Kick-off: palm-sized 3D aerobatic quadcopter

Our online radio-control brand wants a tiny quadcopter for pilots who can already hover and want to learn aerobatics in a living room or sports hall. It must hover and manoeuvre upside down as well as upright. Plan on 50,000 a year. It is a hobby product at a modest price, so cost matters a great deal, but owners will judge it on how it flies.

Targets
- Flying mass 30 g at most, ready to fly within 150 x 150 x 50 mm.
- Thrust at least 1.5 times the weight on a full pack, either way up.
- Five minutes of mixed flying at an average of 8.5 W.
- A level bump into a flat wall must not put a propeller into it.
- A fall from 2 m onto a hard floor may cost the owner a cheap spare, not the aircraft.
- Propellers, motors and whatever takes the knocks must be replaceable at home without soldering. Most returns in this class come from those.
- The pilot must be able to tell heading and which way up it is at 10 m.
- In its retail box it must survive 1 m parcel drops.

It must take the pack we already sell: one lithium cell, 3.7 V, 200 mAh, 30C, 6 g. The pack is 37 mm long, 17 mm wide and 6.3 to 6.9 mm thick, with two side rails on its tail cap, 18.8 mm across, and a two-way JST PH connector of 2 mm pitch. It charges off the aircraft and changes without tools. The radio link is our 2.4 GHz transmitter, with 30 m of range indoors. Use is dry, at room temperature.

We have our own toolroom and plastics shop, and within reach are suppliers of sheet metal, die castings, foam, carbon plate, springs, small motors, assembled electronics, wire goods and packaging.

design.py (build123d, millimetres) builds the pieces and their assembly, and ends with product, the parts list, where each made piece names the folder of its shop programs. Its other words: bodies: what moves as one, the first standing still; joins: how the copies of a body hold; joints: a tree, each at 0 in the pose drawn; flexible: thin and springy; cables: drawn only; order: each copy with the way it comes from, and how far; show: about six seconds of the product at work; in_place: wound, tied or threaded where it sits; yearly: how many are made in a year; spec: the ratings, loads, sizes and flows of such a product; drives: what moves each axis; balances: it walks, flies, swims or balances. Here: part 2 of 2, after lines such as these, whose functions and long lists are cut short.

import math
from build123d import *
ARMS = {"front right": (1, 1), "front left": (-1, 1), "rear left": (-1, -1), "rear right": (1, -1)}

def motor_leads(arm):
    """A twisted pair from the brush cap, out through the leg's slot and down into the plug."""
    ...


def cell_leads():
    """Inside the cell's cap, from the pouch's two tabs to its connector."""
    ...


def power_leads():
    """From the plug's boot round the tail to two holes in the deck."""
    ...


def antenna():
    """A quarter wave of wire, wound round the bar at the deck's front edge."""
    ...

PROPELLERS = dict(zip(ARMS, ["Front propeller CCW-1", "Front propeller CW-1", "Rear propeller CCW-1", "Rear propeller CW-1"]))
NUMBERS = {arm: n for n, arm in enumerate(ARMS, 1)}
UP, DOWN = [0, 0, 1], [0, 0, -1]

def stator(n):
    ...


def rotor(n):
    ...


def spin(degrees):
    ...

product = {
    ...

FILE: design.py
    # CELL+, 3.7 V: cell (6 A), power plug, white and black lead, J1 and J2 on the board. Hover draws 1.6 A of the PH plug's lasting 2 A; a climb 3.7 A for a second or two.
    #   Shunt R1 and amplifier U7 read that current. The controller holds it to 5.6 A in a reversal and to 2 A on average, and cuts the motors within 0.3 s when a blocked one draws more than its throttle calls for.
    # VBAT, 5.6 A for 0.1 s: fuse F1, 5 A, and an inner plane. It feeds the four bridges and, through switch Q1, the lights at the arms' tips.
    # +2V8, 0.1 A: fuse F2, 0.5 A, step-up converter U6 and regulator U4; it holds while a reversal pulls a nearly flat cell down to 2.3 V.
    #   It feeds controller U1, inertial sensor U2, radio U3 (antenna wire on J7) and the mode lights.
    # Motors 1 to 4, 0.92 A each at full throttle and 1.4 A at the limit: H-bridges of four MOSFETs (Q2 to Q17) with every gate driven by U1 (the high ones and Q1's through level shifters Q18 to Q20), tracks in the side struts,
    #   sockets J3 to J6, plug (2 A with two ways), twisted red and black pair of 28 AWG.
    # The cell has no protection of its own. The controller reads it and cuts the motors before it runs flat; under 2.7 V supervisor U5 turns everything off.
    # There is no brake, encoder or stop button: reversed drive slows a rotor, the transmitter disarms the craft, and pulling the power plug isolates it.
    "cables": [*(wire for arm in ARMS for wire in motor_leads(arm)), *cell_leads(), *power_leads(), antenna()],
    "order": [
        {"put": ["Frame board-1"]},
        {"put": [f"Motor socket-{n}" for n in NUMBERS.values()], "from": UP, "travel": 10},
        {"put": ["Lead relief-1"], "in_place": "poured"},
        {"put": ["Cell cradle-1"], "from": UP, "travel": 15},
        {"put": ["Belly fin-1"], "from": DOWN, "travel": 15},
        {"put": ["Cradle screw-1", "Cradle screw-2"], "from": DOWN, "travel": 25},
        *[step for n in NUMBERS.values() for step in (
            {"put": [f"Leg-{n}"], "from": UP, "travel": 35}, {"put": stator(n) + rotor(n), "from": DOWN, "travel": 35})],
        {"put": [f"Motor plug-{n}" for n in NUMBERS.values()], "from": UP, "travel": 15},
        {"put": list(PROPELLERS.values()), "from": DOWN, "travel": 15},
        {"put": ["Canopy-1"], "from": UP, "travel": 25},
        {"put": ["Canopy grommet-1"], "from": [1, 0, 0], "travel": 8},
        {"put": ["Canopy grommet-2"], "from": [-1, 0, 0], "travel": 8},
        {"put": ["Cell-1", "Cell cap-1", "Cell connector-1"], "from": [0, -1, 0], "travel": 45},
        {"put": ["Power plug-1", "Plug boot-1"], "from": [0, -1, 0], "travel": 15},
    ],
    "show": [
        {"light": True, "seconds": 0.5},
        {"move": spin(1800), "seconds": 2.5},  # upright thrust
        {"move": spin(0), "seconds": 2.5},  # all four reverse for inverted flight
    ],
    "spec": {"grams": 27, "size": [130, 130, 42], "volts": 3.7, "watts": 8.5, "run_hours": 0.083},
}
